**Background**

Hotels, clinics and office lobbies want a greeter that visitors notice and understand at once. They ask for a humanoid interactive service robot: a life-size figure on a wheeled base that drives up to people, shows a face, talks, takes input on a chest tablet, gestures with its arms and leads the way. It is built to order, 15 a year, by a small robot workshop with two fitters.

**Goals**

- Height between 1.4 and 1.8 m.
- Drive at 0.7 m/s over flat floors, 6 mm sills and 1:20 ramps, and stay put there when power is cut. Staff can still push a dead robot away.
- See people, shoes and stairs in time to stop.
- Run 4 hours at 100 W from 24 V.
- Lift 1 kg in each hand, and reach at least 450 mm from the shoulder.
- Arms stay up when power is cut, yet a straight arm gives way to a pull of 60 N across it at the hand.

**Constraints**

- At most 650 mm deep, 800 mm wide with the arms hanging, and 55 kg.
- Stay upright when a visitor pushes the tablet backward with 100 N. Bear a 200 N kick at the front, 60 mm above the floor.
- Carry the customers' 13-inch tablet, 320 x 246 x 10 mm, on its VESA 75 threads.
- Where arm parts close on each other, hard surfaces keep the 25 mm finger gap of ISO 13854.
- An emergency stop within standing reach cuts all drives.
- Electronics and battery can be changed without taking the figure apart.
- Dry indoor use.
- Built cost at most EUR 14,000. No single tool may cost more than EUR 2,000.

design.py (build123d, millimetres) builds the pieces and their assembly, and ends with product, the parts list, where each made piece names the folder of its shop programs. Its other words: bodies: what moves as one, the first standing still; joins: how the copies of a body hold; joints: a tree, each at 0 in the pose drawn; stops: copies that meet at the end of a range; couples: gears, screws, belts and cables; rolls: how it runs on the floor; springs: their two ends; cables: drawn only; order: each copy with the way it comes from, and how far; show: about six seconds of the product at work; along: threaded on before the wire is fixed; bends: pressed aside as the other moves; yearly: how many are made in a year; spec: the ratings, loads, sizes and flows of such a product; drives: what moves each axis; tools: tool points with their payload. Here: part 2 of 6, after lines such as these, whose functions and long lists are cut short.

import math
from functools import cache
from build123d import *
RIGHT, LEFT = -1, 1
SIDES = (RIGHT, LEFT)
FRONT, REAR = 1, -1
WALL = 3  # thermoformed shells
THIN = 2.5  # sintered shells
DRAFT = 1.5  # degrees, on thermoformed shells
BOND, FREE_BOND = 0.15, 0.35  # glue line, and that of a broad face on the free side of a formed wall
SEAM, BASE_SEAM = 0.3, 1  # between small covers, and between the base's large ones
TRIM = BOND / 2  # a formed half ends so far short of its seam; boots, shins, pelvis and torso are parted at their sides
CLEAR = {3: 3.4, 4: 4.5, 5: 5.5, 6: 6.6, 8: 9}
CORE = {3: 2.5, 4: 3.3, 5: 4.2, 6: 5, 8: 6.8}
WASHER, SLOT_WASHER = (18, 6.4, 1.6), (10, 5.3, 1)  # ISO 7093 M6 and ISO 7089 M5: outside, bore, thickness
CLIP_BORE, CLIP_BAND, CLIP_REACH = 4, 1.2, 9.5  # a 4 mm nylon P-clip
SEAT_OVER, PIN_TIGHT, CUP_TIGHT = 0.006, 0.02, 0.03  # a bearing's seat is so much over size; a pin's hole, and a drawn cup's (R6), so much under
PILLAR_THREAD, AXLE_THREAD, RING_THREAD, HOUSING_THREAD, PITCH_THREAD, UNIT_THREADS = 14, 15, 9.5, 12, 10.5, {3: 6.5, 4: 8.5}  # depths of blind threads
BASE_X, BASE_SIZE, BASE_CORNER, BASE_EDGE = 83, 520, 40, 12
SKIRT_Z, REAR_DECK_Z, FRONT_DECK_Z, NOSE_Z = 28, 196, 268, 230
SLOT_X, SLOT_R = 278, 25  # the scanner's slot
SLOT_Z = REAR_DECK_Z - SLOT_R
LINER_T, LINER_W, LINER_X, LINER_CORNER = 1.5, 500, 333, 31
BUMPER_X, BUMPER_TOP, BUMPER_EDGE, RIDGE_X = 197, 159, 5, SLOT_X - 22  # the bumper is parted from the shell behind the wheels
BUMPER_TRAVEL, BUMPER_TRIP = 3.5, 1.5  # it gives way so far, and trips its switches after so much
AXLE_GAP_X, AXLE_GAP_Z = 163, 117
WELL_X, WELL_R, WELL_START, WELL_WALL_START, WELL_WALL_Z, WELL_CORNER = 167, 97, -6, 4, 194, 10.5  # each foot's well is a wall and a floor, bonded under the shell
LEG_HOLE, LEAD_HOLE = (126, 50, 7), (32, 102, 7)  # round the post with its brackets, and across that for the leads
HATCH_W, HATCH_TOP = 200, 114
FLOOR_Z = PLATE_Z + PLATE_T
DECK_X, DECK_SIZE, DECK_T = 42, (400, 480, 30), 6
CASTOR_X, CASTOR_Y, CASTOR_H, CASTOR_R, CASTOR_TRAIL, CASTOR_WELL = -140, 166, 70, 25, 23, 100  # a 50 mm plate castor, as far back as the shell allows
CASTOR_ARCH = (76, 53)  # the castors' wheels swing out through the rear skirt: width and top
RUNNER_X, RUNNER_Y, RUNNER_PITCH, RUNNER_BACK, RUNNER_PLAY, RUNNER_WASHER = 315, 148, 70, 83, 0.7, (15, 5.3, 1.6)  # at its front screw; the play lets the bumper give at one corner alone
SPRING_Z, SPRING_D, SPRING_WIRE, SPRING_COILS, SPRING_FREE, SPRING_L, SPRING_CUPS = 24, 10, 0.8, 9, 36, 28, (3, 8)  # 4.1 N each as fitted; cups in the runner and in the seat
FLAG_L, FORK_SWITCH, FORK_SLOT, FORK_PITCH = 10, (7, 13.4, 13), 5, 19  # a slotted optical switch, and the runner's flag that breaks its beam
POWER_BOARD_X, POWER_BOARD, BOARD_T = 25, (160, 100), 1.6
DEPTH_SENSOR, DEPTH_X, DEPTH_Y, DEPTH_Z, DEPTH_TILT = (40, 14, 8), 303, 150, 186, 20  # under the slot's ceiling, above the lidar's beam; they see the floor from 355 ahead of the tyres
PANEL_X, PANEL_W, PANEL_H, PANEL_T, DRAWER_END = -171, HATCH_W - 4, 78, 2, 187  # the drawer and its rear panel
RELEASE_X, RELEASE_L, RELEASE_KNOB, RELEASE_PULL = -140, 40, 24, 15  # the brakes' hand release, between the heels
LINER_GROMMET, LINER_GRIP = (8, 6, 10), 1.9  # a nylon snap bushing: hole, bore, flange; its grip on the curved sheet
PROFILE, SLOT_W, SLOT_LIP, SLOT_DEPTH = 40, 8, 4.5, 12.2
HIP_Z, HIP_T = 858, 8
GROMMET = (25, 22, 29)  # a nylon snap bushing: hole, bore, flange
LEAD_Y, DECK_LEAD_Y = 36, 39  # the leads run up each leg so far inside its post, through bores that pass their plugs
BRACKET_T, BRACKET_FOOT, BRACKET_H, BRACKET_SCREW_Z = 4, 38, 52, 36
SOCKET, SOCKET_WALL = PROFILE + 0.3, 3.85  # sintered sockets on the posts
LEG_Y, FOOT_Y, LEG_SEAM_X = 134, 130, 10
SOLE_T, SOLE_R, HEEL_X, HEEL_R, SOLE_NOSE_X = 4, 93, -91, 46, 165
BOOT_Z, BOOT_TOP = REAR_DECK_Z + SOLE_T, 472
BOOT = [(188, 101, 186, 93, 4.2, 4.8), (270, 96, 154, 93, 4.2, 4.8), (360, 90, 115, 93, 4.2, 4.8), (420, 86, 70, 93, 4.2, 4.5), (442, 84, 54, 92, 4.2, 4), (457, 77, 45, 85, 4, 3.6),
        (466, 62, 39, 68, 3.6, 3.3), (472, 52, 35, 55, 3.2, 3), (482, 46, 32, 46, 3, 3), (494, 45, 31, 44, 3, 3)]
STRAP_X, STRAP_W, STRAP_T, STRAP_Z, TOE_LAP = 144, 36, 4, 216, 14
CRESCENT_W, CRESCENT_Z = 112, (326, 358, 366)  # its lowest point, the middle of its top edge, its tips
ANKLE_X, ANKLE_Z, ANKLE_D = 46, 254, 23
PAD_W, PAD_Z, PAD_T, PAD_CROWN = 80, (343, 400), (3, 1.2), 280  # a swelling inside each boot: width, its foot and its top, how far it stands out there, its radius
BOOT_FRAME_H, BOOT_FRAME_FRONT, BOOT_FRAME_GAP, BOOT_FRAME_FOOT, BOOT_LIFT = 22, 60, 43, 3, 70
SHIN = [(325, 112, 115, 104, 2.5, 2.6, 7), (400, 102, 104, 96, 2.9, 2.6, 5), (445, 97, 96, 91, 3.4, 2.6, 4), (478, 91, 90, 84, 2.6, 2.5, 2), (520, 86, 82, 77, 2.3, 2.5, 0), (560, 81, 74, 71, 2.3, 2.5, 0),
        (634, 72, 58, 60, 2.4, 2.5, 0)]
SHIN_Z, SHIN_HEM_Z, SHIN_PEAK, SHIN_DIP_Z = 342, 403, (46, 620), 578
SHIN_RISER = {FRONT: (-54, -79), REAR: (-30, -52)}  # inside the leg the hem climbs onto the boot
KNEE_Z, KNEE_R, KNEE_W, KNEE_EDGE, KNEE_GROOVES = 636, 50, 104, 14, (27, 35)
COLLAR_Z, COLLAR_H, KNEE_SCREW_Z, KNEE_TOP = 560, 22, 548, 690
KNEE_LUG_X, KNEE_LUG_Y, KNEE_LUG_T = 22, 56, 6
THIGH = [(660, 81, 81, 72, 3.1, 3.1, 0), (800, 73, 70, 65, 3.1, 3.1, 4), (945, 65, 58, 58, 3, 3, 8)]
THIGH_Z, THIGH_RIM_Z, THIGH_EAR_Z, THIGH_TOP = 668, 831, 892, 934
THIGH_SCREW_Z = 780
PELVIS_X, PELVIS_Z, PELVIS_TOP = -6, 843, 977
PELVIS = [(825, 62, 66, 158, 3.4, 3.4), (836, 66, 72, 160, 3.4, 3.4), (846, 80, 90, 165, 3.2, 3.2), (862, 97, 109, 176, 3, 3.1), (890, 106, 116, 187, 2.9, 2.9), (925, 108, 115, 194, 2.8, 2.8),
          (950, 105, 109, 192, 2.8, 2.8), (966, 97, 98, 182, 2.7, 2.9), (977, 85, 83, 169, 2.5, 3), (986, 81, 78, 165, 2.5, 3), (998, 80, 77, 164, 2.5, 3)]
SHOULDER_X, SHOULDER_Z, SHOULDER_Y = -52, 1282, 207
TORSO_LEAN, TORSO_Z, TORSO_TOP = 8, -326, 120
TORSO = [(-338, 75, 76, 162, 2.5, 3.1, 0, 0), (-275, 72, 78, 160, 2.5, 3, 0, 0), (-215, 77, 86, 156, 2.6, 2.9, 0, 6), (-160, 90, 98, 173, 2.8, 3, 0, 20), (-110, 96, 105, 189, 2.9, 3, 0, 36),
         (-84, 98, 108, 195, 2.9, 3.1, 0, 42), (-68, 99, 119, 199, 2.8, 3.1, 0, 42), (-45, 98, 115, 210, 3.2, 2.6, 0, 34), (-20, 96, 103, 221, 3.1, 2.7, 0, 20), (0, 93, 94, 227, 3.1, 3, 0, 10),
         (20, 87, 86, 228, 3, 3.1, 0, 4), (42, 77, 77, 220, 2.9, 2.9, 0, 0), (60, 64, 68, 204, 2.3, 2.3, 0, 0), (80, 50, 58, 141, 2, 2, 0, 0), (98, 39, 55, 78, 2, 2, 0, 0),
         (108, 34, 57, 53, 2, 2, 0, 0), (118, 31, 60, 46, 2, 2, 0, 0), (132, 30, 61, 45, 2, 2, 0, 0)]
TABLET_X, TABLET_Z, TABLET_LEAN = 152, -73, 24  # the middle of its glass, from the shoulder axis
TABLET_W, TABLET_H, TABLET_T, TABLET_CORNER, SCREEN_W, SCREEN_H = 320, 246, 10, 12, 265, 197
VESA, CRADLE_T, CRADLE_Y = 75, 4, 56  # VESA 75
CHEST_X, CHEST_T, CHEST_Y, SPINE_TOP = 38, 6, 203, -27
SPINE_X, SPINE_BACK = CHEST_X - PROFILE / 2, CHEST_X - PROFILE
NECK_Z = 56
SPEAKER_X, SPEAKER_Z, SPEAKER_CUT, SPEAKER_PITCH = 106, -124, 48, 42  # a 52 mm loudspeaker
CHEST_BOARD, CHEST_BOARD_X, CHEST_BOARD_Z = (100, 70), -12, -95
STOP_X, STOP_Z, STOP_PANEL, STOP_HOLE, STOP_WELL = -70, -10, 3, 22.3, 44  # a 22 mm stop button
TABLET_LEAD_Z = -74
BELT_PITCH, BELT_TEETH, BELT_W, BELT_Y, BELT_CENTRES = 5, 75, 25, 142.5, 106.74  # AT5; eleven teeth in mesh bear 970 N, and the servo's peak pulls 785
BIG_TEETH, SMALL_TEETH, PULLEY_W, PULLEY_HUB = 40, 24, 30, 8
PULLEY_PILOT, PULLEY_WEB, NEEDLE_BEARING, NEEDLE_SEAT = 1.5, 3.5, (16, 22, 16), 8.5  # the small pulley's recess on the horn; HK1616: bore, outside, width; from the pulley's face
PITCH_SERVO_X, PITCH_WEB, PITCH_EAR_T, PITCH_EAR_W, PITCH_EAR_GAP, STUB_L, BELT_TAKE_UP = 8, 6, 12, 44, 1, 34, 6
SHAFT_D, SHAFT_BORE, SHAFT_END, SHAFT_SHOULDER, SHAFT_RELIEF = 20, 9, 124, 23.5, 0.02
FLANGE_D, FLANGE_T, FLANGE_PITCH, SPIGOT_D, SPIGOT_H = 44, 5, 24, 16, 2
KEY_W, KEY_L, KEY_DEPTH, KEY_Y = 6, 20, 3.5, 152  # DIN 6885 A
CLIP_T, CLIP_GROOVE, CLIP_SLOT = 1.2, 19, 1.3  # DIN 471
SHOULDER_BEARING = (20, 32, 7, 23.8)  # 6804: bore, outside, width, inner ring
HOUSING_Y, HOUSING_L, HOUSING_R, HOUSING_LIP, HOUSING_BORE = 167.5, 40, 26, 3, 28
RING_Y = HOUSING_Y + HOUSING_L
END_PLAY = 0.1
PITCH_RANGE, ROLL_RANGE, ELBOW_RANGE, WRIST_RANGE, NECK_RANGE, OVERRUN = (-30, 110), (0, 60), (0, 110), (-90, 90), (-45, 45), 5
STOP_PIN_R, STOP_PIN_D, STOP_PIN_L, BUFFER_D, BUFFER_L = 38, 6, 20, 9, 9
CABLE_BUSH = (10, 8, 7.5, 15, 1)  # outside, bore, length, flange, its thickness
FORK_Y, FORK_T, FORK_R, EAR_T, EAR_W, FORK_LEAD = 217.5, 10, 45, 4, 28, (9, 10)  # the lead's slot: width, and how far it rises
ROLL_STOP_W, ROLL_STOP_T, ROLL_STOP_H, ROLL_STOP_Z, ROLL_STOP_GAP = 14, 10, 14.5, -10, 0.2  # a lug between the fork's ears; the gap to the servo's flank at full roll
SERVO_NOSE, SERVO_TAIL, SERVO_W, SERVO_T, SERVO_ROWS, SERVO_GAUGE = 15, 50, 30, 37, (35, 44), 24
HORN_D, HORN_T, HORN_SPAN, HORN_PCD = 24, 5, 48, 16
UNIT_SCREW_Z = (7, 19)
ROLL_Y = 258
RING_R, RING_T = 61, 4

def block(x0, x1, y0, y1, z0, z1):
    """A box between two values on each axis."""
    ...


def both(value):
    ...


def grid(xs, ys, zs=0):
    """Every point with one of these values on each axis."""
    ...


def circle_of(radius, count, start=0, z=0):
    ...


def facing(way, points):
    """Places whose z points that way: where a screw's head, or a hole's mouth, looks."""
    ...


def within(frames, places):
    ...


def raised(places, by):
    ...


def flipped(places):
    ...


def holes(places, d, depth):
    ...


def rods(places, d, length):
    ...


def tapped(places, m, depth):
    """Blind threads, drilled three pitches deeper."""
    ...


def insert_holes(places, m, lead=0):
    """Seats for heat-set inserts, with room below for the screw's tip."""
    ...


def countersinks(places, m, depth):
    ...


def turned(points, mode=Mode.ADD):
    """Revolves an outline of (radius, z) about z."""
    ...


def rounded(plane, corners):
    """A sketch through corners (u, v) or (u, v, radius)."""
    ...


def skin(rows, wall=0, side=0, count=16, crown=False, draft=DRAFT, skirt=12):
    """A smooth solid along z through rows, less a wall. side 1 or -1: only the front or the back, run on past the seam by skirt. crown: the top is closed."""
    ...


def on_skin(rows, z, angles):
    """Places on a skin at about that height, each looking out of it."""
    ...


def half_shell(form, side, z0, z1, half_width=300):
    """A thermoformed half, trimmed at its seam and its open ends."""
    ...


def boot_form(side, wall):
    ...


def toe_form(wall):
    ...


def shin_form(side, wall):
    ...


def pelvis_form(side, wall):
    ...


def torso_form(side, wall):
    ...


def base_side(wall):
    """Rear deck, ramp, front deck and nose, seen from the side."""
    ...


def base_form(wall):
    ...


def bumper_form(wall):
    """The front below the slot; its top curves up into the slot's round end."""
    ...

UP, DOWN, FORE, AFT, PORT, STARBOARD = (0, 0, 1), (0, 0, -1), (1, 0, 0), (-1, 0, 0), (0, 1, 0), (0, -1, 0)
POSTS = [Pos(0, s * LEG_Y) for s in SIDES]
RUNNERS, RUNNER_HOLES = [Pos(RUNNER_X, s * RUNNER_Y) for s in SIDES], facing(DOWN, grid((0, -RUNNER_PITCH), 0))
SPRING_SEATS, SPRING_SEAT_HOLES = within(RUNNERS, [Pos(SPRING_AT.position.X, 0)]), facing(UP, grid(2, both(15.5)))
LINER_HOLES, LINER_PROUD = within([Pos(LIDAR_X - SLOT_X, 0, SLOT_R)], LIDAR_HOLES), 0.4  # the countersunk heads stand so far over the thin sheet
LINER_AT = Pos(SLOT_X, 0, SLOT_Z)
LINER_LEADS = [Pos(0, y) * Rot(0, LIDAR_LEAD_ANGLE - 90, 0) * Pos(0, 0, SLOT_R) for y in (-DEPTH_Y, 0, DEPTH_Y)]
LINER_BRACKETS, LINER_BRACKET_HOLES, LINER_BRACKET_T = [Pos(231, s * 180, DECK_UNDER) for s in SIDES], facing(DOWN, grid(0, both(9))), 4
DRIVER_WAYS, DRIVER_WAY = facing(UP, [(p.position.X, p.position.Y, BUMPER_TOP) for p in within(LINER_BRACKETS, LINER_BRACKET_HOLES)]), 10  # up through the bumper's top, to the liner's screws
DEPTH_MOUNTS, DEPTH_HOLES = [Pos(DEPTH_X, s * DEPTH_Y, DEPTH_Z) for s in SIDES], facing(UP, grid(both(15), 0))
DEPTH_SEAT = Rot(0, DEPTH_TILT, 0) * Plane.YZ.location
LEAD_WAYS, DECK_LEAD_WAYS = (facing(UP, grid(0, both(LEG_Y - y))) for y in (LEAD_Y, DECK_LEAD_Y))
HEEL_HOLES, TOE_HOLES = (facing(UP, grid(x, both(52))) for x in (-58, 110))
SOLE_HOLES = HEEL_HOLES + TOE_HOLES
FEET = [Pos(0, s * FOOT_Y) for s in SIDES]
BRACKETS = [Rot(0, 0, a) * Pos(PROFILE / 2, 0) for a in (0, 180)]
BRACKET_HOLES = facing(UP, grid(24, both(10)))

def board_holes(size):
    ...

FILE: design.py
def circuit_board(size):
    with BuildPart() as board:
        with BuildSketch():
            RectangleRounded(*size, 3)
        extrude(amount=BOARD_T)
        holes(raised(board_holes(size), BOARD_T), 3.2, BOARD_T)
    return board.part


def make_power_board():
    return circuit_board(POWER_BOARD)


def well_outline(grow=0):
    """A foot's well, from the foot's middle."""
    r = WELL_R + grow
    with BuildSketch() as shape:
        add(rounded(Plane.XY, [(WELL_START - grow, -r, WELL_CORNER + grow), (WELL_X, -r), (WELL_X, r), (WELL_START - grow, r, WELL_CORNER + grow)]))
        with Locations((WELL_X, 0)):
            Circle(r)
    return shape.sketch


def leg_opening(side):
    """From the foot's middle; side 0 serves either foot."""
    shift = LEG_Y - FOOT_Y
    with BuildSketch() as shape:
        with Locations((0, side * shift)):
            RectangleRounded(LEG_HOLE[0], LEG_HOLE[1] + 2 * shift * (not side), LEG_HOLE[2])
        RectangleRounded(*LEAD_HOLE)
    return shape.sketch


def make_well_floor():
    """From its underside."""
    with BuildPart() as floor:
        with BuildSketch():
            add(well_outline(-BOND))
            add(leg_opening(0), mode=Mode.SUBTRACT)
        extrude(amount=WALL)
        holes(raised(TOE_HOLES, WALL), CLEAR[5], WALL)
    return floor.part


def well_wall_side(end):
    """The wall seen from the side, as far as end: it stands round the floor's edge, and its top follows the shell's underside."""
    with BuildSketch(Plane.XZ) as shape:
        add(Plane.XZ.to_local_coords(base_side(WALL + BOND)))
        with Locations((WELL_WALL_START, WELL_WALL_Z)):
            Rectangle(end - WELL_WALL_START, FRONT_DECK_Z, align=(Align.MIN, Align.MIN), mode=Mode.INTERSECT)
    return shape.sketch


def make_well_wall():
    with BuildPart() as wall:
        with BuildSketch():
            SlotCenterToCenter(2 * WELL_X, 2 * (WELL_R + WALL))
            SlotCenterToCenter(2 * WELL_X, 2 * WELL_R, mode=Mode.SUBTRACT)
        extrude(amount=FRONT_DECK_Z)
        extrude(well_wall_side(WELL_X + WELL_R + 2 * WALL), amount=2 * WELL_R, both=True, mode=Mode.INTERSECT)
    return wall.part


def make_base_shell():
    radius = SLOT_R + BASE_SEAM
    with BuildPart() as shell:
        add(base_form(0))
        split(bisect_by=Plane.XY.offset(SKIRT_Z))
        add(base_form(WALL), mode=Mode.SUBTRACT)
        # The axles, the bumper and the scanner's slot take the front's lower part
        with BuildSketch(Plane.XZ):
            with BuildLine():
                arc = RadiusArc((RIDGE_X, SLOT_Z + math.sqrt(radius**2 - (SLOT_X - RIDGE_X) ** 2)), (SLOT_X, SLOT_Z + radius), radius)
                Polyline(arc @ 1, (400, SLOT_Z + radius), (400, 0), (AXLE_GAP_X, 0), (AXLE_GAP_X, AXLE_GAP_Z), (BUMPER_X - BASE_SEAM, AXLE_GAP_Z),
                         (BUMPER_X - BASE_SEAM, BUMPER_TOP + BASE_SEAM), (RIDGE_X, BUMPER_TOP + BASE_SEAM), arc @ 0)
            make_face()
        extrude(amount=BASE_SIZE, both=True, mode=Mode.SUBTRACT)
        add(block(PANEL_X - 20, PANEL_X + 10, *both(HATCH_W / 2), 0, HATCH_TOP), mode=Mode.SUBTRACT)
        for y in both(CASTOR_Y):
            add(block(PANEL_X - 20, PANEL_X + 10, y - CASTOR_ARCH[0] / 2, y + CASTOR_ARCH[0] / 2, 0, CASTOR_ARCH[1]), mode=Mode.SUBTRACT)
        with BuildSketch(Plane.XY.offset(REAR_DECK_Z)):
            for s, foot in zip(SIDES, FEET):
                with Locations(foot):
                    add([well_outline(), leg_opening(s)])
        extrude(amount=FRONT_DECK_Z - REAR_DECK_Z + 1, both=True, mode=Mode.SUBTRACT)
        holes(raised(within(FEET, HEEL_HOLES), REAR_DECK_Z), CLEAR[5], WALL)
        holes([Pos(RELEASE_X, 0, REAR_DECK_Z)], RELEASE_KNOB + 4, WALL)
    return shell.part.solid()


def make_bumper():
    with BuildPart() as bumper:
        add(bumper_form(0))
        add(block(BUMPER_X + BUMPER_TRAVEL, 400, *both(BASE_SIZE), SKIRT_Z, SLOT_Z), mode=Mode.INTERSECT)
        add(bumper_form(WALL), mode=Mode.SUBTRACT)
        holes(DRIVER_WAYS, DRIVER_WAY, WALL)
    return bumper.part.solid()


def spring_cup(at, depth):
    holes([at], SPRING_D + 0.6, depth)
    with Locations(at):
        Cone(SPRING_D / 2 + 0.3, SPRING_D / 2 + 1.3, 1, align=(Align.CENTER, Align.CENTER, Align.MAX), mode=Mode.SUBTRACT)


def make_bumper_runner():
    """Bonded inside the bumper's front. It slides on the bottom plate, on two shoulder screws that run in the plate's slots; its tail takes the spring, and its flag trips the switch."""
    at, back = RUNNERS[1] * Pos(0, 0, FLOOR_Z), -RUNNER_BACK
    with BuildPart() as runner:
        extrude(rounded(Plane.XZ, [(back, 0), (30, 0), (30, 50), (17, 50), (-20, 14, 10), (back + 24, 14, 6), (back + 10, SPRING_Z + 8), (back, SPRING_Z + 8)]), amount=8, both=True)
        add(block(back, 30, *both(15), 0, 3))
        add(block(20, 30, *both(28), 0, 50))
        add(block(back - FLAG_L, back, *both(1), 5, FORK_SWITCH[2]))
        add(at.inverse() * bumper_form(WALL + FREE_BOND), mode=Mode.INTERSECT)
        spring_cup(facing(AFT, [(back, 0, SPRING_Z)])[0], SPRING_CUPS[0])
        insert_holes(RUNNER_HOLES, 4)
    return runner.part


def make_spring_seat():
    """From the floor of its cup."""
    depth = SPRING_CUPS[1]
    with BuildPart() as seat:
        extrude(rounded(Plane.YZ.offset(-4), [(-21, 0), (21, 0), (21, 4), (9, 4, 1), (9, SPRING_Z + 9, 8), (-9, SPRING_Z + 9, 8), (-9, 4, 1), (-21, 4)]), amount=depth + 4, dir=FORE)
        spring_cup(facing(FORE, [(depth, 0, SPRING_Z)])[0], depth)
        holes(raised(SPRING_SEAT_HOLES, 4), CLEAR[4], 4)
    return seat.part


def make_bumper_spring():
    return bush(SPRING_D, SPRING_D - 2 * SPRING_WIRE, SPRING_L)


def make_liner_bracket():
    """Bonded on the liner's back, and screwed under the deck plate's front edge: the lidar stays still when the bumper moves."""
    edge, axis = DECK_X + DECK_SIZE[0] / 2 + 1 - LINER_BRACKETS[1].position.X, LINER_BRACKETS[1].inverse() * LINER_AT
    with BuildPart() as bracket:
        extrude(rounded(Plane.XZ, [(-8, -LINER_BRACKET_T), (8, -LINER_BRACKET_T), (18, -23), (38, -23), (38, 5.5), (edge, 5.5), (edge, 0), (-8, 0)]), amount=16, both=True)
        with BuildSketch(Plane.XZ):
            with Locations((axis.position.X, axis.position.Z)):
                Circle(SLOT_R + BOND)
        extrude(amount=16, both=True, mode=Mode.SUBTRACT)
        add(block(36, 40, -16, 16, -23, 5.5), mode=Mode.SUBTRACT)
        holes(raised(LINER_BRACKET_HOLES, LINER_BRACKET_T), CLEAR[4], LINER_BRACKET_T)
    return bracket.part.solid()


def make_depth_mount():
    """A wedge, bonded under the liner's ceiling; the sensor's lead leaves through the arch in its middle."""
    length, width, _ = DEPTH_SENSOR
    low, high = ((p.X, p.Z) for p in ((DEPTH_SEAT * Pos(0, y, 0)).position for y in both(width / 2)))
    top = REAR_DECK_Z - LINER_T - BOND - DEPTH_Z
    with BuildPart() as mount:
        extrude(rounded(Plane.XZ, [low, high, (high[0], top), (-18, top), (-18, top - 3), (-10, low[1] + 3)]), amount=length / 2, both=True)
        add(block(-20, 10, *both(8), low[1], top - 2), mode=Mode.SUBTRACT)
        insert_holes(within([DEPTH_SEAT], DEPTH_HOLES), 3)
    return mount.part


def make_slot_liner():
    """From the middle of the slot's round end."""
    reach = LINER_X - SLOT_X
    with BuildPart() as liner:
        with BuildSketch(Plane.XZ):
            with Locations((reach, 0)):
                SlotCenterToCenter(2 * reach, 2 * SLOT_R)
                SlotCenterToCenter(2 * reach, 2 * (SLOT_R - LINER_T), mode=Mode.SUBTRACT)
        extrude(amount=LINER_W / 2, both=True)
        with BuildSketch():
            RectangleRounded(2 * reach, LINER_W, LINER_CORNER)
            with Locations((-reach, 0)):
                Rectangle(2 * reach, LINER_W)
        extrude(amount=2 * SLOT_R, both=True, mode=Mode.INTERSECT)
        countersinks(raised(LINER_HOLES, LINER_PROUD), 3, 2 * LINER_T)
        holes(raised(LINER_LEADS, 1), LINER_GROMMET[0], 4)
    return liner.part


# ---------------------------------------------------------------- Legs and pelvis

def profile_section():
    """The 40 x 40 profile: four slots, four corner hollows and a core hole."""
    face, lip, floor = PROFILE / 2, PROFILE / 2 - SLOT_LIP, PROFILE / 2 - SLOT_DEPTH
    half = [(face, SLOT_W / 2), (lip, SLOT_W / 2), (lip, 10.3), (floor + 4.6, 10.3), (floor, 5.7)]
    with BuildSketch() as slot:
        Polygon(*half, *[(x, -y) for x, y in half[::-1]], align=None)
    with BuildSketch() as section:
        RectangleRounded(PROFILE, PROFILE, 2)
        with PolarLocations(0, 4):
            add(slot.sketch, mode=Mode.SUBTRACT)
        with GridLocations(30.5, 30.5, 2, 2):
            Rectangle(6, 6, mode=Mode.SUBTRACT)
        Circle(CORE[8] / 2, mode=Mode.SUBTRACT)
    return section.sketch


POST_L, SPINE_L, PROFILE_THREAD = HIP_Z - FLOOR_Z, SHOULDER_Z + SPINE_TOP - HIP_Z - HIP_T, 24


def make_leg_post():
    with BuildPart() as post:
        extrude(profile_section(), amount=POST_L)
        holes(facing(DOWN, [(0, 0, 0)]) + facing(UP, [(0, 0, POST_L)]), 8, PROFILE_THREAD)
    return post.part


def make_spine():
    with BuildPart() as spine:
        extrude(profile_section(), amount=SPINE_L)
        holes(facing(DOWN, [(0, 0, 0)]), 8, PROFILE_THREAD)
    return spine.part


def make_sole():
    with BuildPart() as sole:
        with BuildSketch():
            add(rounded(Plane.XY, [(HEEL_X, -SOLE_R, HEEL_R), (SOLE_NOSE_X, -SOLE_R), (SOLE_NOSE_X, SOLE_R), (HEEL_X, SOLE_R, HEEL_R)]))
            with Locations((SOLE_NOSE_X, 0)):
                Circle(SOLE_R)
            add(leg_opening(0), mode=Mode.SUBTRACT)
            with Locations((SOLE_NOSE_X - 30, 0)):
                RectangleRounded(90, 70, 15, mode=Mode.SUBTRACT)
        extrude(amount=SOLE_T)
        holes(raised(SOLE_HOLES, SOLE_T), CLEAR[5], SOLE_T)
    return sole.part


def crescent(grow=0):
    """The instep's opening, seen from the front."""
    low, middle, tips = CRESCENT_Z
    with BuildSketch(Plane.YZ.offset(40)) as shape:
        with BuildLine():
            ThreePointArc((-CRESCENT_W / 2, tips), (0, low), (CRESCENT_W / 2, tips))
            ThreePointArc((CRESCENT_W / 2, tips), (0, middle), (-CRESCENT_W / 2, tips))
        make_face()
        fillet(shape.vertices(), 3.2)
        if grow:
            offset(amount=grow)
    return shape.sketch


ANKLES = [Plane((ANKLE_X - LEG_SEAM_X, s * BOOT[0][3], ANKLE_Z), z_dir=(0, s, 0)).location for s in SIDES]
BOOT_SCREWS, SHIN_SCREWS = on_skin(BOOT, BOOT_Z + BOOT_FRAME_H / 2, (146, 214)), on_skin(SHIN, COLLAR_Z + COLLAR_H / 2, (150, 210))
KNEE_LUG_HOLES = facing(AFT, grid(KNEE_LUG_X, both(KNEE_LUG_Y), KNEE_SCREW_Z))


def make_boot_front():
    with BuildPart() as boot:
        add(half_shell(boot_form, FRONT, BOOT_Z + TRIM, BOOT_TOP))
        extrude(crescent(), amount=120, dir=FORE, mode=Mode.SUBTRACT)
        holes(raised(ANKLES, WALL), ANKLE_D, 4 * WALL)
    return boot.part.solid()


def make_boot_rear():
    with BuildPart() as boot:
        add(half_shell(boot_form, REAR, BOOT_Z + TRIM, BOOT_TOP))
        holes(raised(BOOT_SCREWS, WALL), 5, 3 * WALL)
    return boot.part.solid()


def make_boot_frame():
    """Bonded in the boot's front, and screwed down at the heel; the boot's rear is screwed to its ends. It is open behind, and comes off forward past the post."""
    top, heels = BOOT_Z + BOOT_FRAME_H, within([Pos(-LEG_SEAM_X, 0, BOOT_Z + BOOT_FRAME_FOOT)], HEEL_HOLES)
    with BuildPart() as band:
        add(block(-110, BOOT_FRAME_FRONT, -100, 100, BOOT_Z, top))
        half = [(-110, BOOT_FRAME_GAP), (-82, BOOT_FRAME_GAP), (-82, 64, 8), (-56, 81, 20), (0, 85), (BOOT_FRAME_FRONT - 3, 85, 6)]
        extrude(rounded(Plane.XY.offset(BOOT_Z), half + [(p[0], -p[1], *p[2:]) for p in half[::-1]]), amount=BOOT_FRAME_H, dir=UP, mode=Mode.SUBTRACT)
        for s in SIDES:
            add(block(-90, heels[0].position.X + 9, s * BOOT_FRAME_GAP, s * 85, BOOT_Z, BOOT_Z + BOOT_FRAME_FOOT))
    with BuildPart() as seats:
        rods(BOOT_SCREWS, 14, 8)
        add(boot_form(REAR, WALL), mode=Mode.INTERSECT)
    with BuildPart() as frame:
        for end in (FRONT, REAR):
            add(band.part & block(0, 200 * end, -100, 100, BOOT_Z, top) & boot_form(end, WALL + BOND))
        add(seats.part)
        holes(heels, CLEAR[5], BOOT_FRAME_FOOT)
        insert_holes(raised(BOOT_SCREWS, -WALL - 0.3), 4, 1)
    return frame.part.solid()


def make_boot_pad():
    """Bonded on the boot's front only; the rear slips out from under it. y points out of the boot; its back follows the draft of both halves."""
    height, lean = PAD_Z[1] - PAD_Z[0], math.degrees(math.atan((PAD_T[0] - PAD_T[1]) / (PAD_Z[1] - PAD_Z[0])))
    fall = PAD_W * math.tan(math.radians(DRAFT))
    with BuildPart() as pad:
        with BuildSketch(Plane.XZ):
            Ellipse(PAD_W / 2, height)
            split(bisect_by=Plane.ZX)
            fillet(vertices(), 5)
        extrude(amount=10, both=True)
        with Locations(Pos(0, PAD_T[0], 0) * Rot(lean, 0, 0) * Pos(0, -PAD_CROWN, 0)):
            Cylinder(PAD_CROWN, 4 * height, mode=Mode.INTERSECT)
        extrude(rounded(Plane.XY.offset(-1), [(0, 0), (PAD_W, -fall), (PAD_W, -20), (-PAD_W, -20), (-PAD_W, -fall)]), amount=height + 2, dir=UP, mode=Mode.SUBTRACT)
    return pad.part


def make_instep_insert():
    """Fills the crescent from behind, and is bonded by its rim."""
    with BuildPart() as rim:
        extrude(crescent(6), amount=120, dir=FORE)
        add(boot_form(FRONT, WALL + BOND), mode=Mode.INTERSECT)
    with BuildPart() as insert:
        extrude(crescent(-SEAM), amount=120, dir=FORE)
        add(boot_form(FRONT, 0.5), mode=Mode.INTERSECT)
        add(rim.part)
        add(boot_form(FRONT, WALL + 2.5), mode=Mode.SUBTRACT)
    return insert.part.solid()


def make_toe_cap():
    with BuildPart() as toe:
        add(toe_form(0))
        add(block(STRAP_X + STRAP_W - TOE_LAP - LEG_SEAM_X, 300, -100, 100, 0, 400), mode=Mode.INTERSECT)
        add(toe_form(THIN), mode=Mode.SUBTRACT)
    return toe.part.solid()


def make_toe_strap():
    """Bonded on the toe cap and on the boot's front, which come off as one."""
    with BuildPart() as strap:
        add(toe_form(-STRAP_T))
        add(block(STRAP_X - LEG_SEAM_X, STRAP_X + STRAP_W - LEG_SEAM_X, -100, 100, STRAP_Z, 400), mode=Mode.INTERSECT)
        add(toe_form(-BOND), mode=Mode.SUBTRACT)
        add(boot_form(FRONT, -FREE_BOND), mode=Mode.SUBTRACT)
    return strap.part.solid()


def shin_trim(end):
    """What stays of a left shin's half, seen along x: its hem runs round the boot, its top round the knee."""
    foot = (SHIN_PEAK[0] + 44, SHIN_PEAK[1] - 50)
    y, z = SHIN_PEAK if end == FRONT else (SHIN_PEAK[0] + 11, SHIN_PEAK[1] - 12.5)  # lower behind the knee
    riser = SHIN_RISER[end]
    return rounded(Plane.YZ, [(130, SHIN_Z), (105, SHIN_Z, 3), (90, SHIN_HEM_Z, 12), (riser[0], SHIN_HEM_Z, 20), (riser[1], BOOT_TOP, 12), (-130, BOOT_TOP),
                              (-130, foot[1]), (-foot[0], foot[1]), (-y, z, 6), (0, SHIN_DIP_Z, 45), (y, z, 6), foot, (130, foot[1])])


@cache
def shin(end, side):
    with BuildPart() as half:
        add(half_shell(shin_form, end, SHIN_Z - 5, SHIN_PEAK[1] + 5))
        extrude(shin_trim(end), amount=150, both=True, mode=Mode.INTERSECT)
        if end == REAR:
            holes(raised(SHIN_SCREWS, WALL), 5, 3 * WALL)
        if side == RIGHT:
            mirror(about=Plane.XZ, mode=Mode.REPLACE)
    return half.part.solid()


def make_left_shin_front():
    return shin(FRONT, LEFT)


def make_left_shin_rear():
    return shin(REAR, LEFT)


def make_right_shin_front():
    return shin(FRONT, RIGHT)


def make_right_shin_rear():
    return shin(REAR, RIGHT)


def make_shin_block():
    """A bow, bonded inside the shin's front; two screws draw it onto the knee's lugs."""
    x, low, high = KNEE_LUG_X + KNEE_LUG_T, KNEE_SCREW_Z - 9, KNEE_SCREW_Z + 9
    outside, inside = (Pos(LEG_SEAM_X, 0, 0) * shin_form(FRONT, WALL + BOND + wall) for wall in (0, THIN))
    with BuildPart() as bow:
        add(block(x, 100, -80, 80, low, high))
        add(inside, mode=Mode.SUBTRACT)
        for s in SIDES:
            add(block(x, x + 14, s * (KNEE_LUG_Y - 6), s * 80, low, high))
        add(outside, mode=Mode.INTERSECT)
        insert_holes(raised(KNEE_LUG_HOLES, -KNEE_LUG_T), 4)
    return bow.part.solid()


def socket_sketch(z, width):
    with BuildSketch(Plane.XY.offset(z)) as shape:
        RectangleRounded(width, width, 1.5 if width == SOCKET else 4)
    return shape.sketch


def post_screw(z):
    """The place of a screw that goes through a socket's back into a slot nut."""
    return facing(AFT, [(-SOCKET / 2 - SOCKET_WALL, 0, z)])


def make_knee():
    """The drum, on a socket that slides over the post, and the collar to which the shin is screwed. It has a way for the leads on each side, and serves either leg."""
    collar = [Pos(LEG_SEAM_X, 0, 0) * skin(SHIN, WALL + BOND + wall, 0, 24) for wall in (0, THIN)]
    axis, screws = Pos(0, 0, KNEE_Z) * Rot(90, 0, 0), within([Pos(LEG_SEAM_X, 0, 0)], SHIN_SCREWS)
    with BuildPart() as bosses:
        rods(screws, 12, 15)
        add(Pos(LEG_SEAM_X, 0, 0) * shin_form(REAR, WALL), mode=Mode.INTERSECT)
    with BuildPart() as hollow:
        with Locations(axis):
            Cylinder(KNEE_R - THIN, KNEE_W - 2 * THIN)
        fillet(hollow.edges().filter_by(GeomType.CIRCLE), KNEE_EDGE - THIN)
    with BuildPart() as knee:
        with Locations(axis):
            Cylinder(KNEE_R, KNEE_W)
        fillet(knee.edges().filter_by(GeomType.CIRCLE), KNEE_EDGE)
        with Locations(*(axis * Pos(0, 0, y) for groove in KNEE_GROOVES for y in both(groove))):
            Torus(KNEE_R + 1.6, 2.8, mode=Mode.SUBTRACT)
        add((collar[0] & block(-99, 99, -99, 99, COLLAR_Z, COLLAR_Z + COLLAR_H)) - (collar[1] & block(-99, 99, -99, 99, COLLAR_Z - 1, COLLAR_Z + COLLAR_H - THIN)))
        extrude(socket_sketch(KNEE_SCREW_Z - 12, SOCKET + 2 * SOCKET_WALL), amount=KNEE_TOP - KNEE_SCREW_Z + 12)
        rods(facing(UP, grid(0, both(LEAD_Y), KNEE_Z - 25)), GROMMET[1] + 3, KNEE_Z - 25 - COLLAR_Z - COLLAR_H)
        for s in SIDES:
            add(block(KNEE_LUG_X, KNEE_LUG_X + KNEE_LUG_T, s * (KNEE_LUG_Y - 7), s * (KNEE_LUG_Y + 7), KNEE_SCREW_Z - 5, COLLAR_Z + COLLAR_H - 1))
        add(bosses.part)
        add(hollow.part, mode=Mode.SUBTRACT)
        extrude(socket_sketch(SHIN_Z, SOCKET), amount=KNEE_TOP, mode=Mode.SUBTRACT)
        holes(facing(UP, grid(0, both(LEAD_Y), KNEE_TOP)), GROMMET[1], KNEE_TOP - COLLAR_Z)
        holes(KNEE_LUG_HOLES, CLEAR[4], KNEE_LUG_T)
        insert_holes(raised(screws, -WALL - 0.3), 4, 1)
        holes(post_screw(KNEE_SCREW_Z), CLEAR[6], 2 * SOCKET_WALL)
    return knee.part.solid()


@cache
def thigh(side):
    """A sleeve on a ribbed socket; an ear stands up outside the pelvis."""
    outside, inside = skin(THIGH, 0, 0, 6, draft=0), skin(THIGH, THIN, 0, 6, draft=0)
    with BuildPart() as core:
        with BuildSketch(Plane.XY.offset(KNEE_TOP)):
            for angle in both(45):
                Rectangle(220, THIN, rotation=angle)
            RectangleRounded(SOCKET + 2 * SOCKET_WALL, SOCKET + 2 * SOCKET_WALL, 4)
            RectangleRounded(SOCKET, SOCKET, 1.5, mode=Mode.SUBTRACT)
        extrude(amount=THIGH_SCREW_Z + 14 - KNEE_TOP)
    with BuildPart() as sleeve:
        add(outside)
        add(inside - core.part, mode=Mode.SUBTRACT)
        extrude(rounded(Plane.YZ, [(-90, THIGH_Z), (90, THIGH_Z), (90, THIGH_TOP + 5), (63, THIGH_TOP + 5), (57, THIGH_EAR_Z - 12, 60), (30, THIGH_RIM_Z - 2, 34), (-90, THIGH_RIM_Z + 7)]),
                amount=100, both=True, mode=Mode.INTERSECT)
        with BuildSketch(Plane.XZ):  # the ear's round top, and the hem's arch at the sides
            with Locations((0, THIGH_EAR_Z)):
                Rectangle(200, 300, align=(Align.CENTER, Align.MAX))
                Ellipse(54, THIGH_TOP - THIGH_EAR_Z)
            with Locations((0, THIGH_Z + 10 - 170)):
                Circle(170, mode=Mode.SUBTRACT)
        extrude(amount=100, both=True, mode=Mode.INTERSECT)
        with BuildSketch(Plane.YZ):  # its arch over the knee
            with Locations((0, THIGH_Z + 14 - 130)):
                Circle(130)
        extrude(amount=100, both=True, mode=Mode.SUBTRACT)
        holes(post_screw(THIGH_SCREW_Z), CLEAR[6], 2 * SOCKET_WALL)
        holes(raised(post_screw(THIGH_SCREW_Z), 70), WASHER[0] + 1.5, 70)  # for the screw with its washer
        if side == RIGHT:
            mirror(about=Plane.XZ, mode=Mode.REPLACE)
    return sleeve.part.solid()

def make_left_thigh():
    return thigh(LEFT)


def make_right_thigh():
    return thigh(RIGHT)


SPINE_AT = Pos(SHOULDER_X + SPINE_X, 0)
PELVIS_AT = Pos(PELVIS_X, 0, 0)
PELVIS_SCREWS = on_skin(PELVIS, 912, (162, 198))
HIP_RAIL_Y = PELVIS_SCREWS[0].position.Y
HIP_FRAME_HOLES = facing(UP, grid((-42, 14), both(HIP_RAIL_Y - 12)))


def make_hip_plate():
    half = [(-96, 30, 10), (-54, 76, 10), (-26, 112, 20), (-26, LEG_Y + 24, 10), (26, LEG_Y + 24, 10)]
    with BuildPart() as plate:
        extrude(rounded(Plane.XY, half + [(x, -y, r) for x, y, r in half[::-1]]), amount=HIP_T, dir=UP)
        holes(raised([*POSTS, SPINE_AT], HIP_T), CLEAR[8], HIP_T)
        holes(raised(LEAD_WAYS, HIP_T), GROMMET[0], HIP_T)
        holes(raised(within(within([SPINE_AT], BRACKETS), BRACKET_HOLES), HIP_T), 5, HIP_T)
        holes(raised(HIP_FRAME_HOLES, HIP_T), CLEAR[4], HIP_T)
    return plate.part


def make_hip_frame():
    """Two rails that slide onto the hip plate with the pelvis's front bonded to them, and are screwed from below. The pelvis's rear is screwed to their ends."""
    z = HIP_Z + HIP_T
    with BuildPart() as rails:
        for s in SIDES:
            add(block(-130, 130, s * HIP_RAIL_Y - 2, s * HIP_RAIL_Y + 2, z, z + 58))
            add(block(-52, 24, s * (HIP_RAIL_Y - 20), s * HIP_RAIL_Y, z, z + 4))
            add(block(-130, -92, s * HIP_RAIL_Y - 10, s * HIP_RAIL_Y + 10, z + 34, z + 58))
        with BuildSketch(Plane.XZ):
            with Locations(*grid((-52, 0, 52), z + 32)):
                Circle(19)
        extrude(amount=100, both=True, mode=Mode.SUBTRACT)
        add(block(97, 130, *both(HIP_RAIL_Y + 12), z + 26, z + 58))
        rods(raised(HIP_FRAME_HOLES, z + 11), 12, 11)
    with BuildPart() as frame:
        for end, wall in ((FRONT, WALL + BOND), (REAR, WALL)):
            add(rails.part & block(PELVIS_X, 200 * end, -99, 99, z, PELVIS_TOP) & PELVIS_AT * pelvis_form(end, wall))
        insert_holes(flipped(raised(HIP_FRAME_HOLES, z)), 4)
        insert_holes(raised(within([PELVIS_AT], PELVIS_SCREWS), -WALL - 0.3), 4, 1)
    return frame.part.solid()


def make_pelvis_front():
    return half_shell(pelvis_form, FRONT, PELVIS_Z, PELVIS_TOP).solid()


def make_pelvis_rear():
    with BuildPart() as shell:
        add(half_shell(pelvis_form, REAR, PELVIS_Z, PELVIS_TOP))
        holes(raised(PELVIS_SCREWS, WALL), 5, 3 * WALL)
    return shell.part.solid()


# ---------------------------------------------------------------- Chest, from the shoulder axis

LEAN = Rot(0, -TORSO_LEAN, 0)
TABLET_AT = Pos(TABLET_X, 0, TABLET_Z) * Rot(0, -TABLET_LEAN, 0) * Plane.YZ.location
VESA_HOLES = facing(DOWN, grid(both(VESA / 2), both(VESA / 2), -TABLET_T))
CRADLE_POINTS = [(y, z) for y in both(CRADLE_Y) for z in (-92, -150)]
CHEST_FRONT = CHEST_X + CHEST_T
CHEST_SCREWS = facing(FORE, grid(CHEST_FRONT, 0, (-45, -100, -150)))
CHEST_BLOCK_SCREWS = facing(FORE, grid(CHEST_FRONT, both(34), (-82, -156)))
NECK_SCREWS = facing(FORE, [(CHEST_FRONT, 0, NECK_Z - z) for z in UNIT_SCREW_Z])
HOUSING_HOLES = facing(FORE, grid(CHEST_X, both(10), both(12)))
HOUSINGS = [Pos(0, s * (HOUSING_Y + HOUSING_L / 2 - 2), 0) for s in SIDES]
PITCH_SERVO_Y = BELT_Y - PULLEY_W / 2 + PULLEY_PILOT - HORN_SPAN / 2
PITCH_SERVO_Z = -math.sqrt(BELT_CENTRES**2 - PITCH_SERVO_X**2)
PITCH_BRACKETS = [Pos(PITCH_SERVO_X, s * PITCH_SERVO_Y, PITCH_SERVO_Z) * Rot(90 - 90 * s, 0, 0) for s in SIDES]
PITCH_FOOT_X, PITCH_EAR_Y = CHEST_X - PITCH_SERVO_X, BELT_Y + PULLEY_W / 2 + PITCH_EAR_GAP - PITCH_SERVO_Y
PITCH_BRACKET_HOLES = facing(FORE, grid(PITCH_FOOT_X, (0, PITCH_EAR_Y + PITCH_EAR_T / 2), both(14)))
PITCH_BRACKET_SCREWS = raised(within(PITCH_BRACKETS, PITCH_BRACKET_HOLES), CHEST_T)
CHEST_DOWELS, CHEST_DOWEL = facing(FORE, grid(CHEST_FRONT, both(8), SPINE_TOP + 2.5)), (5, 12)  # they rest on the spine's end while the screws go in
SPEAKER_AT = Plane((SPEAKER_X, 0, SPEAKER_Z), x_dir=PORT, z_dir=FORE).location
SPEAKER_HOLES = facing(UP, grid(both(SPEAKER_PITCH / 2), both(SPEAKER_PITCH / 2)))
GRILLE = facing(FORE, [(SPEAKER_X + 40, y, SPEAKER_Z + z) for y, z, _ in [(0, 0, 0), *circle_of(9, 6), *circle_of(18, 12)]])
TABLET_LEAD = facing(FORE, [(SPEAKER_X + 40, 0, TABLET_LEAD_Z)])
BACK_SCREWS = within([LEAN], on_skin(TORSO, -56, (162, 198)) + on_skin(TORSO, -186, (162, 198)))
BACK_BRACKET_SCREWS = facing(AFT, grid(SPINE_BACK - BRACKET_T, 0, (-44, -160)))
CHEST_BOARD_AT = Plane((CHEST_BOARD_X, 0, CHEST_BOARD_Z), x_dir=STARBOARD, z_dir=AFT).location
ARM_CLIPS = [Plane((CHEST_X, s * 70, 8), x_dir=UP, z_dir=AFT).location for s in SIDES]
CLIP_HOLE = Pos(CLIP_REACH, 0, 0)
STOP_AT = Plane((STOP_X, 0, STOP_Z), x_dir=UP, z_dir=AFT).location


@cache
def chest_x(y, z):
    """Where the chest's outside lies at that place."""
    return max(point.X for point, _ in (LEAN * torso_form(FRONT, 0)).find_intersection_points(Axis((0, y, z), FORE)))


def cradle_seats(inward):
    return facing(AFT, [(chest_x(y, z) - inward, y, z) for y, z in CRADLE_POINTS])


def make_chest_plate():
    """Each wing is kept whole between pitch bracket and housing, where the belt's pull twists it."""
    half = [(22, NECK_Z, 4), (60, 28, 20), (CHEST_Y, 28, 6), (CHEST_Y, -28, 6), (175, -48, 10), (175, -132, 8), (104, -132, 10), (66, -166, 10)]
    with BuildPart() as plate:
        with BuildSketch(Plane.YZ.offset(CHEST_X)):
            add(rounded(Plane.XY, half + [(-y, z, r) for y, z, r in half[::-1]]))
            with Locations(*grid(both(54), -52)):
                RectangleRounded(48, 38, 10, mode=Mode.SUBTRACT)
            with Locations(*grid(both(135), PITCH_SERVO_Z)):
                RectangleRounded(34, 30, 10, mode=Mode.SUBTRACT)
            with Locations(*[(p.position.Y, p.position.Z + BELT_TAKE_UP / 4) for p in PITCH_BRACKET_SCREWS]):
                SlotCenterToCenter(BELT_TAKE_UP, CLEAR[5], rotation=90, mode=Mode.SUBTRACT)  # the brackets slide down to tension the belts
        extrude(amount=CHEST_T)
        holes(CHEST_SCREWS, CLEAR[6], CHEST_T)
        holes(NECK_SCREWS, CLEAR[4], CHEST_T)
        holes(CHEST_DOWELS, CHEST_DOWEL[0] - PIN_TIGHT, CHEST_T)
        holes(CHEST_BLOCK_SCREWS + within(ARM_CLIPS, [CLIP_HOLE]), 4, CHEST_T)
        holes(raised(within(HOUSINGS, HOUSING_HOLES), CHEST_T), CLEAR[5], CHEST_T)
        holes(facing(FORE, [(CHEST_FRONT, y, z) for y, z in CRADLE_POINTS]), 12, CHEST_T)
    return plate.part


PITCH_PAD, PITCH_PAD_GRIP = (SERVO_T, 2 * SERVO_ROWS[0] + 14), 6
PITCH_PAD_HOLES = facing(FORE, grid(PITCH_FOOT_X, both(SERVO_GAUGE / 2), (-SERVO_ROWS[0], 0, SERVO_ROWS[0])))
STUB_AT, STUB_SCREW = facing(PORT, [(0, PITCH_EAR_Y + PITCH_EAR_T, 0)]), facing(AFT, [(-NEEDLE_BEARING[0], PITCH_EAR_Y + PITCH_EAR_T / 2, 0)])


def pitch_bracket_plan():
    """Seen from the chest plate: the servo's pad, and the arm that ends in the ear."""
    y, z = PITCH_PAD[0] / 2, PITCH_PAD[1] / 2
    half = [(-y, z, 4), (y, z, 4), (y, PITCH_EAR_W / 2, 9), (PITCH_EAR_Y + PITCH_EAR_T, PITCH_EAR_W / 2)]
    return rounded(Plane.YZ.offset(PITCH_FOOT_X), half + [(p[0], -p[1], *p[2:]) for p in half[::-1]])


def make_pitch_bracket():
    """From the middle of the servo's output. Its ear holds the stub on which the small pulley runs, so that the belt's pull passes the servo by."""
    with BuildPart() as bracket:
        extrude(pitch_bracket_plan(), amount=PITCH_FOOT_X + NEEDLE_BEARING[0], dir=AFT)
        add(block(-99, SERVO_W / 2, -99, PITCH_EAR_Y, -99, 99), mode=Mode.SUBTRACT)
        add(block(-99, PITCH_FOOT_X - PITCH_WEB, PITCH_PAD[0] / 2, PITCH_EAR_Y, -99, 99), mode=Mode.SUBTRACT)
        holes(STUB_AT, NEEDLE_BEARING[0], PITCH_EAR_T)  # H7
        holes(STUB_SCREW, 5, NEEDLE_BEARING[0])
        holes(PITCH_PAD_HOLES, CLEAR[4], PITCH_FOOT_X)
        holes(PITCH_PAD_HOLES, 8, PITCH_FOOT_X - SERVO_W / 2 - PITCH_PAD_GRIP)
        tapped(PITCH_BRACKET_HOLES, 5, PITCH_THREAD)
    return bracket.part


def make_chest_block():
    """Four tubes that carry the torso's front and the tablet, with the loudspeaker's baffle between them."""
    feet = facing(AFT, [(CHEST_FRONT, y, z) for y, z in CRADLE_POINTS])
    with BuildPart() as stand:
        rods(feet, 16, 100)
        for s in SIDES:
            add(block(CHEST_FRONT, SPEAKER_X, s * CRADLE_Y - 1.5, s * CRADLE_Y + 1.5, -150, -92))
            add(block(CHEST_FRONT, CHEST_FRONT + 4, s * 26, s * (CRADLE_Y + 2), -164, -74))
        add(block(SPEAKER_X - 8, SPEAKER_X, *both(CRADLE_Y), SPEAKER_Z - 30, SPEAKER_Z + 30))
        add(LEAN * torso_form(FRONT, WALL), mode=Mode.INTERSECT)
        for y, z in CRADLE_POINTS:
            holes(facing(AFT, [(CHEST_FRONT, y, z)]), 10, chest_x(y, z) - WALL - 5 - CHEST_FRONT)
        holes(feet, CLEAR[4], 100)
        holes(raised(CHEST_BLOCK_SCREWS, 4), CLEAR[4], 4)
        holes([SPEAKER_AT], SPEAKER_CUT, 8)
        holes(within([SPEAKER_AT], SPEAKER_HOLES), 2.3, 8)
    return stand.part.solid()


def make_tablet_cradle():
    with BuildPart() as behind:
        with Locations(TABLET_AT * Pos(0, 0, -TABLET_T)):
            Box(400, 400, 200, align=(Align.CENTER, Align.CENTER, Align.MAX))
    with BuildPart() as cradle:
        rods(facing(AFT, [(SPEAKER_X, y, z) for y, z in CRADLE_POINTS]), 16, 90)
        add(behind.part, mode=Mode.INTERSECT)
        with BuildSketch(Plane(TABLET_AT * Pos(0, -24, -TABLET_T))):
            RectangleRounded(2 * CRADLE_Y + 24, 144, 12)
            with Locations((0, 6)):
                RectangleRounded(50, 100, 12, mode=Mode.SUBTRACT)
        extrude(amount=-CRADLE_T)
        add(LEAN * torso_form(FRONT, 0), mode=Mode.SUBTRACT)
        holes(raised(within([TABLET_AT], VESA_HOLES), CRADLE_T), CLEAR[4], CRADLE_T)
        insert_holes(cradle_seats(-1), 4, 3)
    return cradle.part.solid()


def make_back_bracket():
    """On the spine's back: it carries the chest board, the stop button and the torso's rear."""
    x = SPINE_BACK - BRACKET_T
    ends = [(p * Pos(0, 0, -8)).position for p in BACK_SCREWS]
    with BuildPart() as bracket:
        with BuildSketch(Plane.YZ.offset(x)):
            with Locations(*[(p.Y, p.Z) for p in ends]):
                Circle(12)
            with Locations(*grid(both(20), SPINE_TOP - 6)):
                Circle(6)
            make_hull()
            with Locations((0, CHEST_BOARD_Z)):
                RectangleRounded(70, 56, 10, mode=Mode.SUBTRACT)
        extrude(amount=BRACKET_T)
        rods(facing(FORE, [(x, p.Y, p.Z) for p in ends]), 18, 110)
        for s in SIDES:
            extrude(rounded(Plane.XZ.offset(s * 24), [(x, SPINE_TOP - 2), (x, -56), (STOP_X, STOP_Z - 24), (STOP_X, STOP_Z + 22), (STOP_X + 8, STOP_Z + 22)]), amount=1.5, both=True)
        add(block(STOP_X, STOP_X + STOP_PANEL, -24, 24, STOP_Z - 24, STOP_Z + 22))
        rods(within([CHEST_BOARD_AT], board_holes(CHEST_BOARD)), 7, x - CHEST_BOARD_X)
        add(LEAN * torso_form(REAR, WALL) + block(-20, 0, -80, 80, -215, -20), mode=Mode.INTERSECT)
        holes([STOP_AT], STOP_HOLE, STOP_PANEL)
        holes(BACK_BRACKET_SCREWS, CLEAR[6], BRACKET_T)
        holes(facing(AFT, [(x, y, z) for y, z in CRADLE_POINTS]), 9, BRACKET_T)  # for the cradle's screws and their key
        insert_holes(within([CHEST_BOARD_AT], board_holes(CHEST_BOARD)), 3)
        insert_holes(raised(BACK_SCREWS, -WALL - 0.3), 4, 1)
    return bracket.part.solid()


def make_chest_board():
    return circuit_board(CHEST_BOARD)


def torso_front_holes():
    """Places and diameters, along the torso's seam: for the cradle's screws, the tablet's lead and the loudspeaker."""
    return [(within([LEAN.inverse()], places), d) for places, d in ((facing(FORE, [(SPEAKER_X + 40, y, z) for y, z in CRADLE_POINTS]), 5), (TABLET_LEAD, 16), (GRILLE, 6))]


def make_torso_front():
    with BuildPart() as shell:
        add(half_shell(torso_form, FRONT, TORSO_Z, TORSO_TOP, SHOULDER_Y))
        for places, d in torso_front_holes():
            holes(places, d, 40)
    return shell.part.solid()


def make_torso_rear():
    with BuildPart() as shell:
        add(half_shell(torso_form, REAR, TORSO_Z, TORSO_TOP, SHOULDER_Y))
        holes(raised(within([LEAN.inverse()], BACK_SCREWS), WALL), 5, 3 * WALL)
        holes([LEAN.inverse() * STOP_AT * Pos(0, 0, 40)], STOP_WELL, 40)
    return shell.part.solid()


# ---------------------------------------------------------------- Shoulder. Housing and shaft lie along z, which points out of the torso

RING_HOLES = facing(UP, grid(both(19), both(19)))
HOUSING_FOOT_HOLES = within([Pos(0, 0, HOUSING_L / 2 - 2) * Rot(90, 0, 0)], HOUSING_HOLES)
FLANGE_HOLES = facing(UP, grid(both(FLANGE_PITCH / 2), both(FLANGE_PITCH / 2)))
HORN_HOLES = facing(UP, circle_of(HORN_PCD / 2, 4, 45))
CAP_HOLES = facing(STARBOARD, grid(both(16), FORK_Y - ROLL_Y, 34))
SHAFT_MOUTH = facing(DOWN, [(0, 0, SHAFT_END - FORK_Y)])[0]
PULLEY_Y = BELT_Y - PULLEY_W / 2
SHOULDER_SPACER_L = HOUSING_L - HOUSING_LIP - 2 * SHOULDER_BEARING[2] - END_PLAY
SLEEVE_L = HOUSING_Y + HOUSING_LIP - PULLEY_Y - PULLEY_W - PULLEY_HUB


def make_shoulder_housing():
    with BuildPart() as housing:
        extrude(rounded(Plane.XY, [(-HOUSING_R, -HOUSING_R, 8), (CHEST_X, -HOUSING_R), (CHEST_X, HOUSING_R), (-HOUSING_R, HOUSING_R, 8)]), amount=HOUSING_L)
        bore = SHOULDER_BEARING[1] / 2  # H7
        turned([(0, 0), (HOUSING_BORE / 2, 0), (HOUSING_BORE / 2, HOUSING_LIP), (bore, HOUSING_LIP), (bore, HOUSING_L - 0.4), (bore + 0.4, HOUSING_L), (0, HOUSING_L)], Mode.SUBTRACT)
        tapped(raised(RING_HOLES, HOUSING_L), 4, RING_THREAD)
        tapped(HOUSING_FOOT_HOLES, 5, HOUSING_THREAD)
    return housing.part


def make_shoulder_ring():
    """Holds the bearings in, fills the seam, and ends the shoulder's swing in its slot. y points up."""
    with BuildPart() as ring:
        with BuildSketch():
            Circle(RING_R)
            Circle(HOUSING_BORE / 2, mode=Mode.SUBTRACT)
            SlotArc(CenterArc((0, 0), STOP_PIN_R, 90 + PITCH_RANGE[0] - OVERRUN, PITCH_RANGE[1] - PITCH_RANGE[0] + 2 * OVERRUN), BUFFER_D + 1, mode=Mode.SUBTRACT)
        extrude(amount=RING_T)
        holes(raised(RING_HOLES, RING_T), CLEAR[4], RING_T)
    return ring.part


def shoulder_shaft_outline():
    """From the flange's face inward; the bearing seats are k5, and sleeve and pulley sit on a smaller end, over which the bearings slip."""
    r, slim, shoulder, groove = (SHAFT_D + SEAT_OVER) / 2, (SHAFT_D - SHAFT_RELIEF) / 2, RING_Y - END_PLAY - FORK_Y, PULLEY_Y - FORK_Y
    seat, end = HOUSING_Y + HOUSING_LIP - FORK_Y, SHAFT_END - FORK_Y
    return [(SPIGOT_D / 2 - 0.52, SPIGOT_H), (SPIGOT_D / 2 - 0.02, SPIGOT_H - 0.5), (SPIGOT_D / 2 - 0.02, 0), (FLANGE_D / 2, 0), (FLANGE_D / 2, -FLANGE_T), (SHAFT_SHOULDER / 2, -FLANGE_T),
            (SHAFT_SHOULDER / 2, shoulder), (r, shoulder), (r, seat), (slim, seat - 1), (slim, groove), (CLIP_GROOVE / 2, groove), (CLIP_GROOVE / 2, groove - CLIP_SLOT), (slim, groove - CLIP_SLOT),
            (slim, end + 0.5), (slim - 0.5, end)]


def make_shoulder_shaft():
    with BuildPart() as shaft:
        turned([(SHAFT_BORE / 2, SPIGOT_H), *shoulder_shaft_outline(), (SHAFT_BORE / 2, SHAFT_END - FORK_Y)])
        with BuildSketch(Plane((0, SHAFT_D / 2 - KEY_DEPTH, KEY_Y - FORK_Y), x_dir=UP, z_dir=PORT)):
            SlotOverall(KEY_L + 0.2, KEY_W)
        extrude(amount=KEY_W, mode=Mode.SUBTRACT)
        holes(FLANGE_HOLES, 4, FLANGE_T)
        holes([SHAFT_MOUTH], CABLE_BUSH[0], CABLE_BUSH[2])
    return shaft.part


def bush(outside, inside, length):
    with BuildPart() as ring:
        turned([(inside / 2, 0), (outside / 2, 0), (outside / 2, length), (inside / 2, length)])
    return ring.part


SHOULDER_SPACER = (SHAFT_SHOULDER, SHAFT_D + 0.1, SHOULDER_SPACER_L)  # between the inner rings
PULLEY_SLEEVE = (SHAFT_SHOULDER, SHAFT_D + 0.1, SLEEVE_L)


def make_shoulder_spacer():
    return bush(*SHOULDER_SPACER)


def make_pulley_sleeve():
    return bush(*PULLEY_SLEEVE)


FORK_BACK, FORK_GAP, EAR_END = FORK_Y - ROLL_Y, HORN_SPAN + 0.06, 12
EAR_SCREWS = [Plane((s * (HORN_SPAN / 2 + EAR_T), 0, 0), x_dir=UP, z_dir=(s, 0, 0)).location * h for s in SIDES for h in HORN_HOLES]
FORK_SCREWS = within([Plane((0, FORK_BACK + 5, 0), x_dir=FORE, z_dir=PORT).location], FLANGE_HOLES)
ROLL_STOP_TIP, ROLL_STOP_SLOPE = FORK_BACK + FORK_T + ROLL_STOP_H, math.radians(90 - ROLL_RANGE[1])
ROLL_STOP_LAND = -2 * (ROLL_STOP_Z + (SERVO_W / 2 + ROLL_STOP_GAP + ROLL_STOP_TIP * math.sin(ROLL_STOP_SLOPE)) / math.cos(ROLL_STOP_SLOPE))
ROLL_STOP_BEVEL = (ROLL_STOP_T - ROLL_STOP_LAND) / 2 / math.tan(ROLL_STOP_SLOPE)
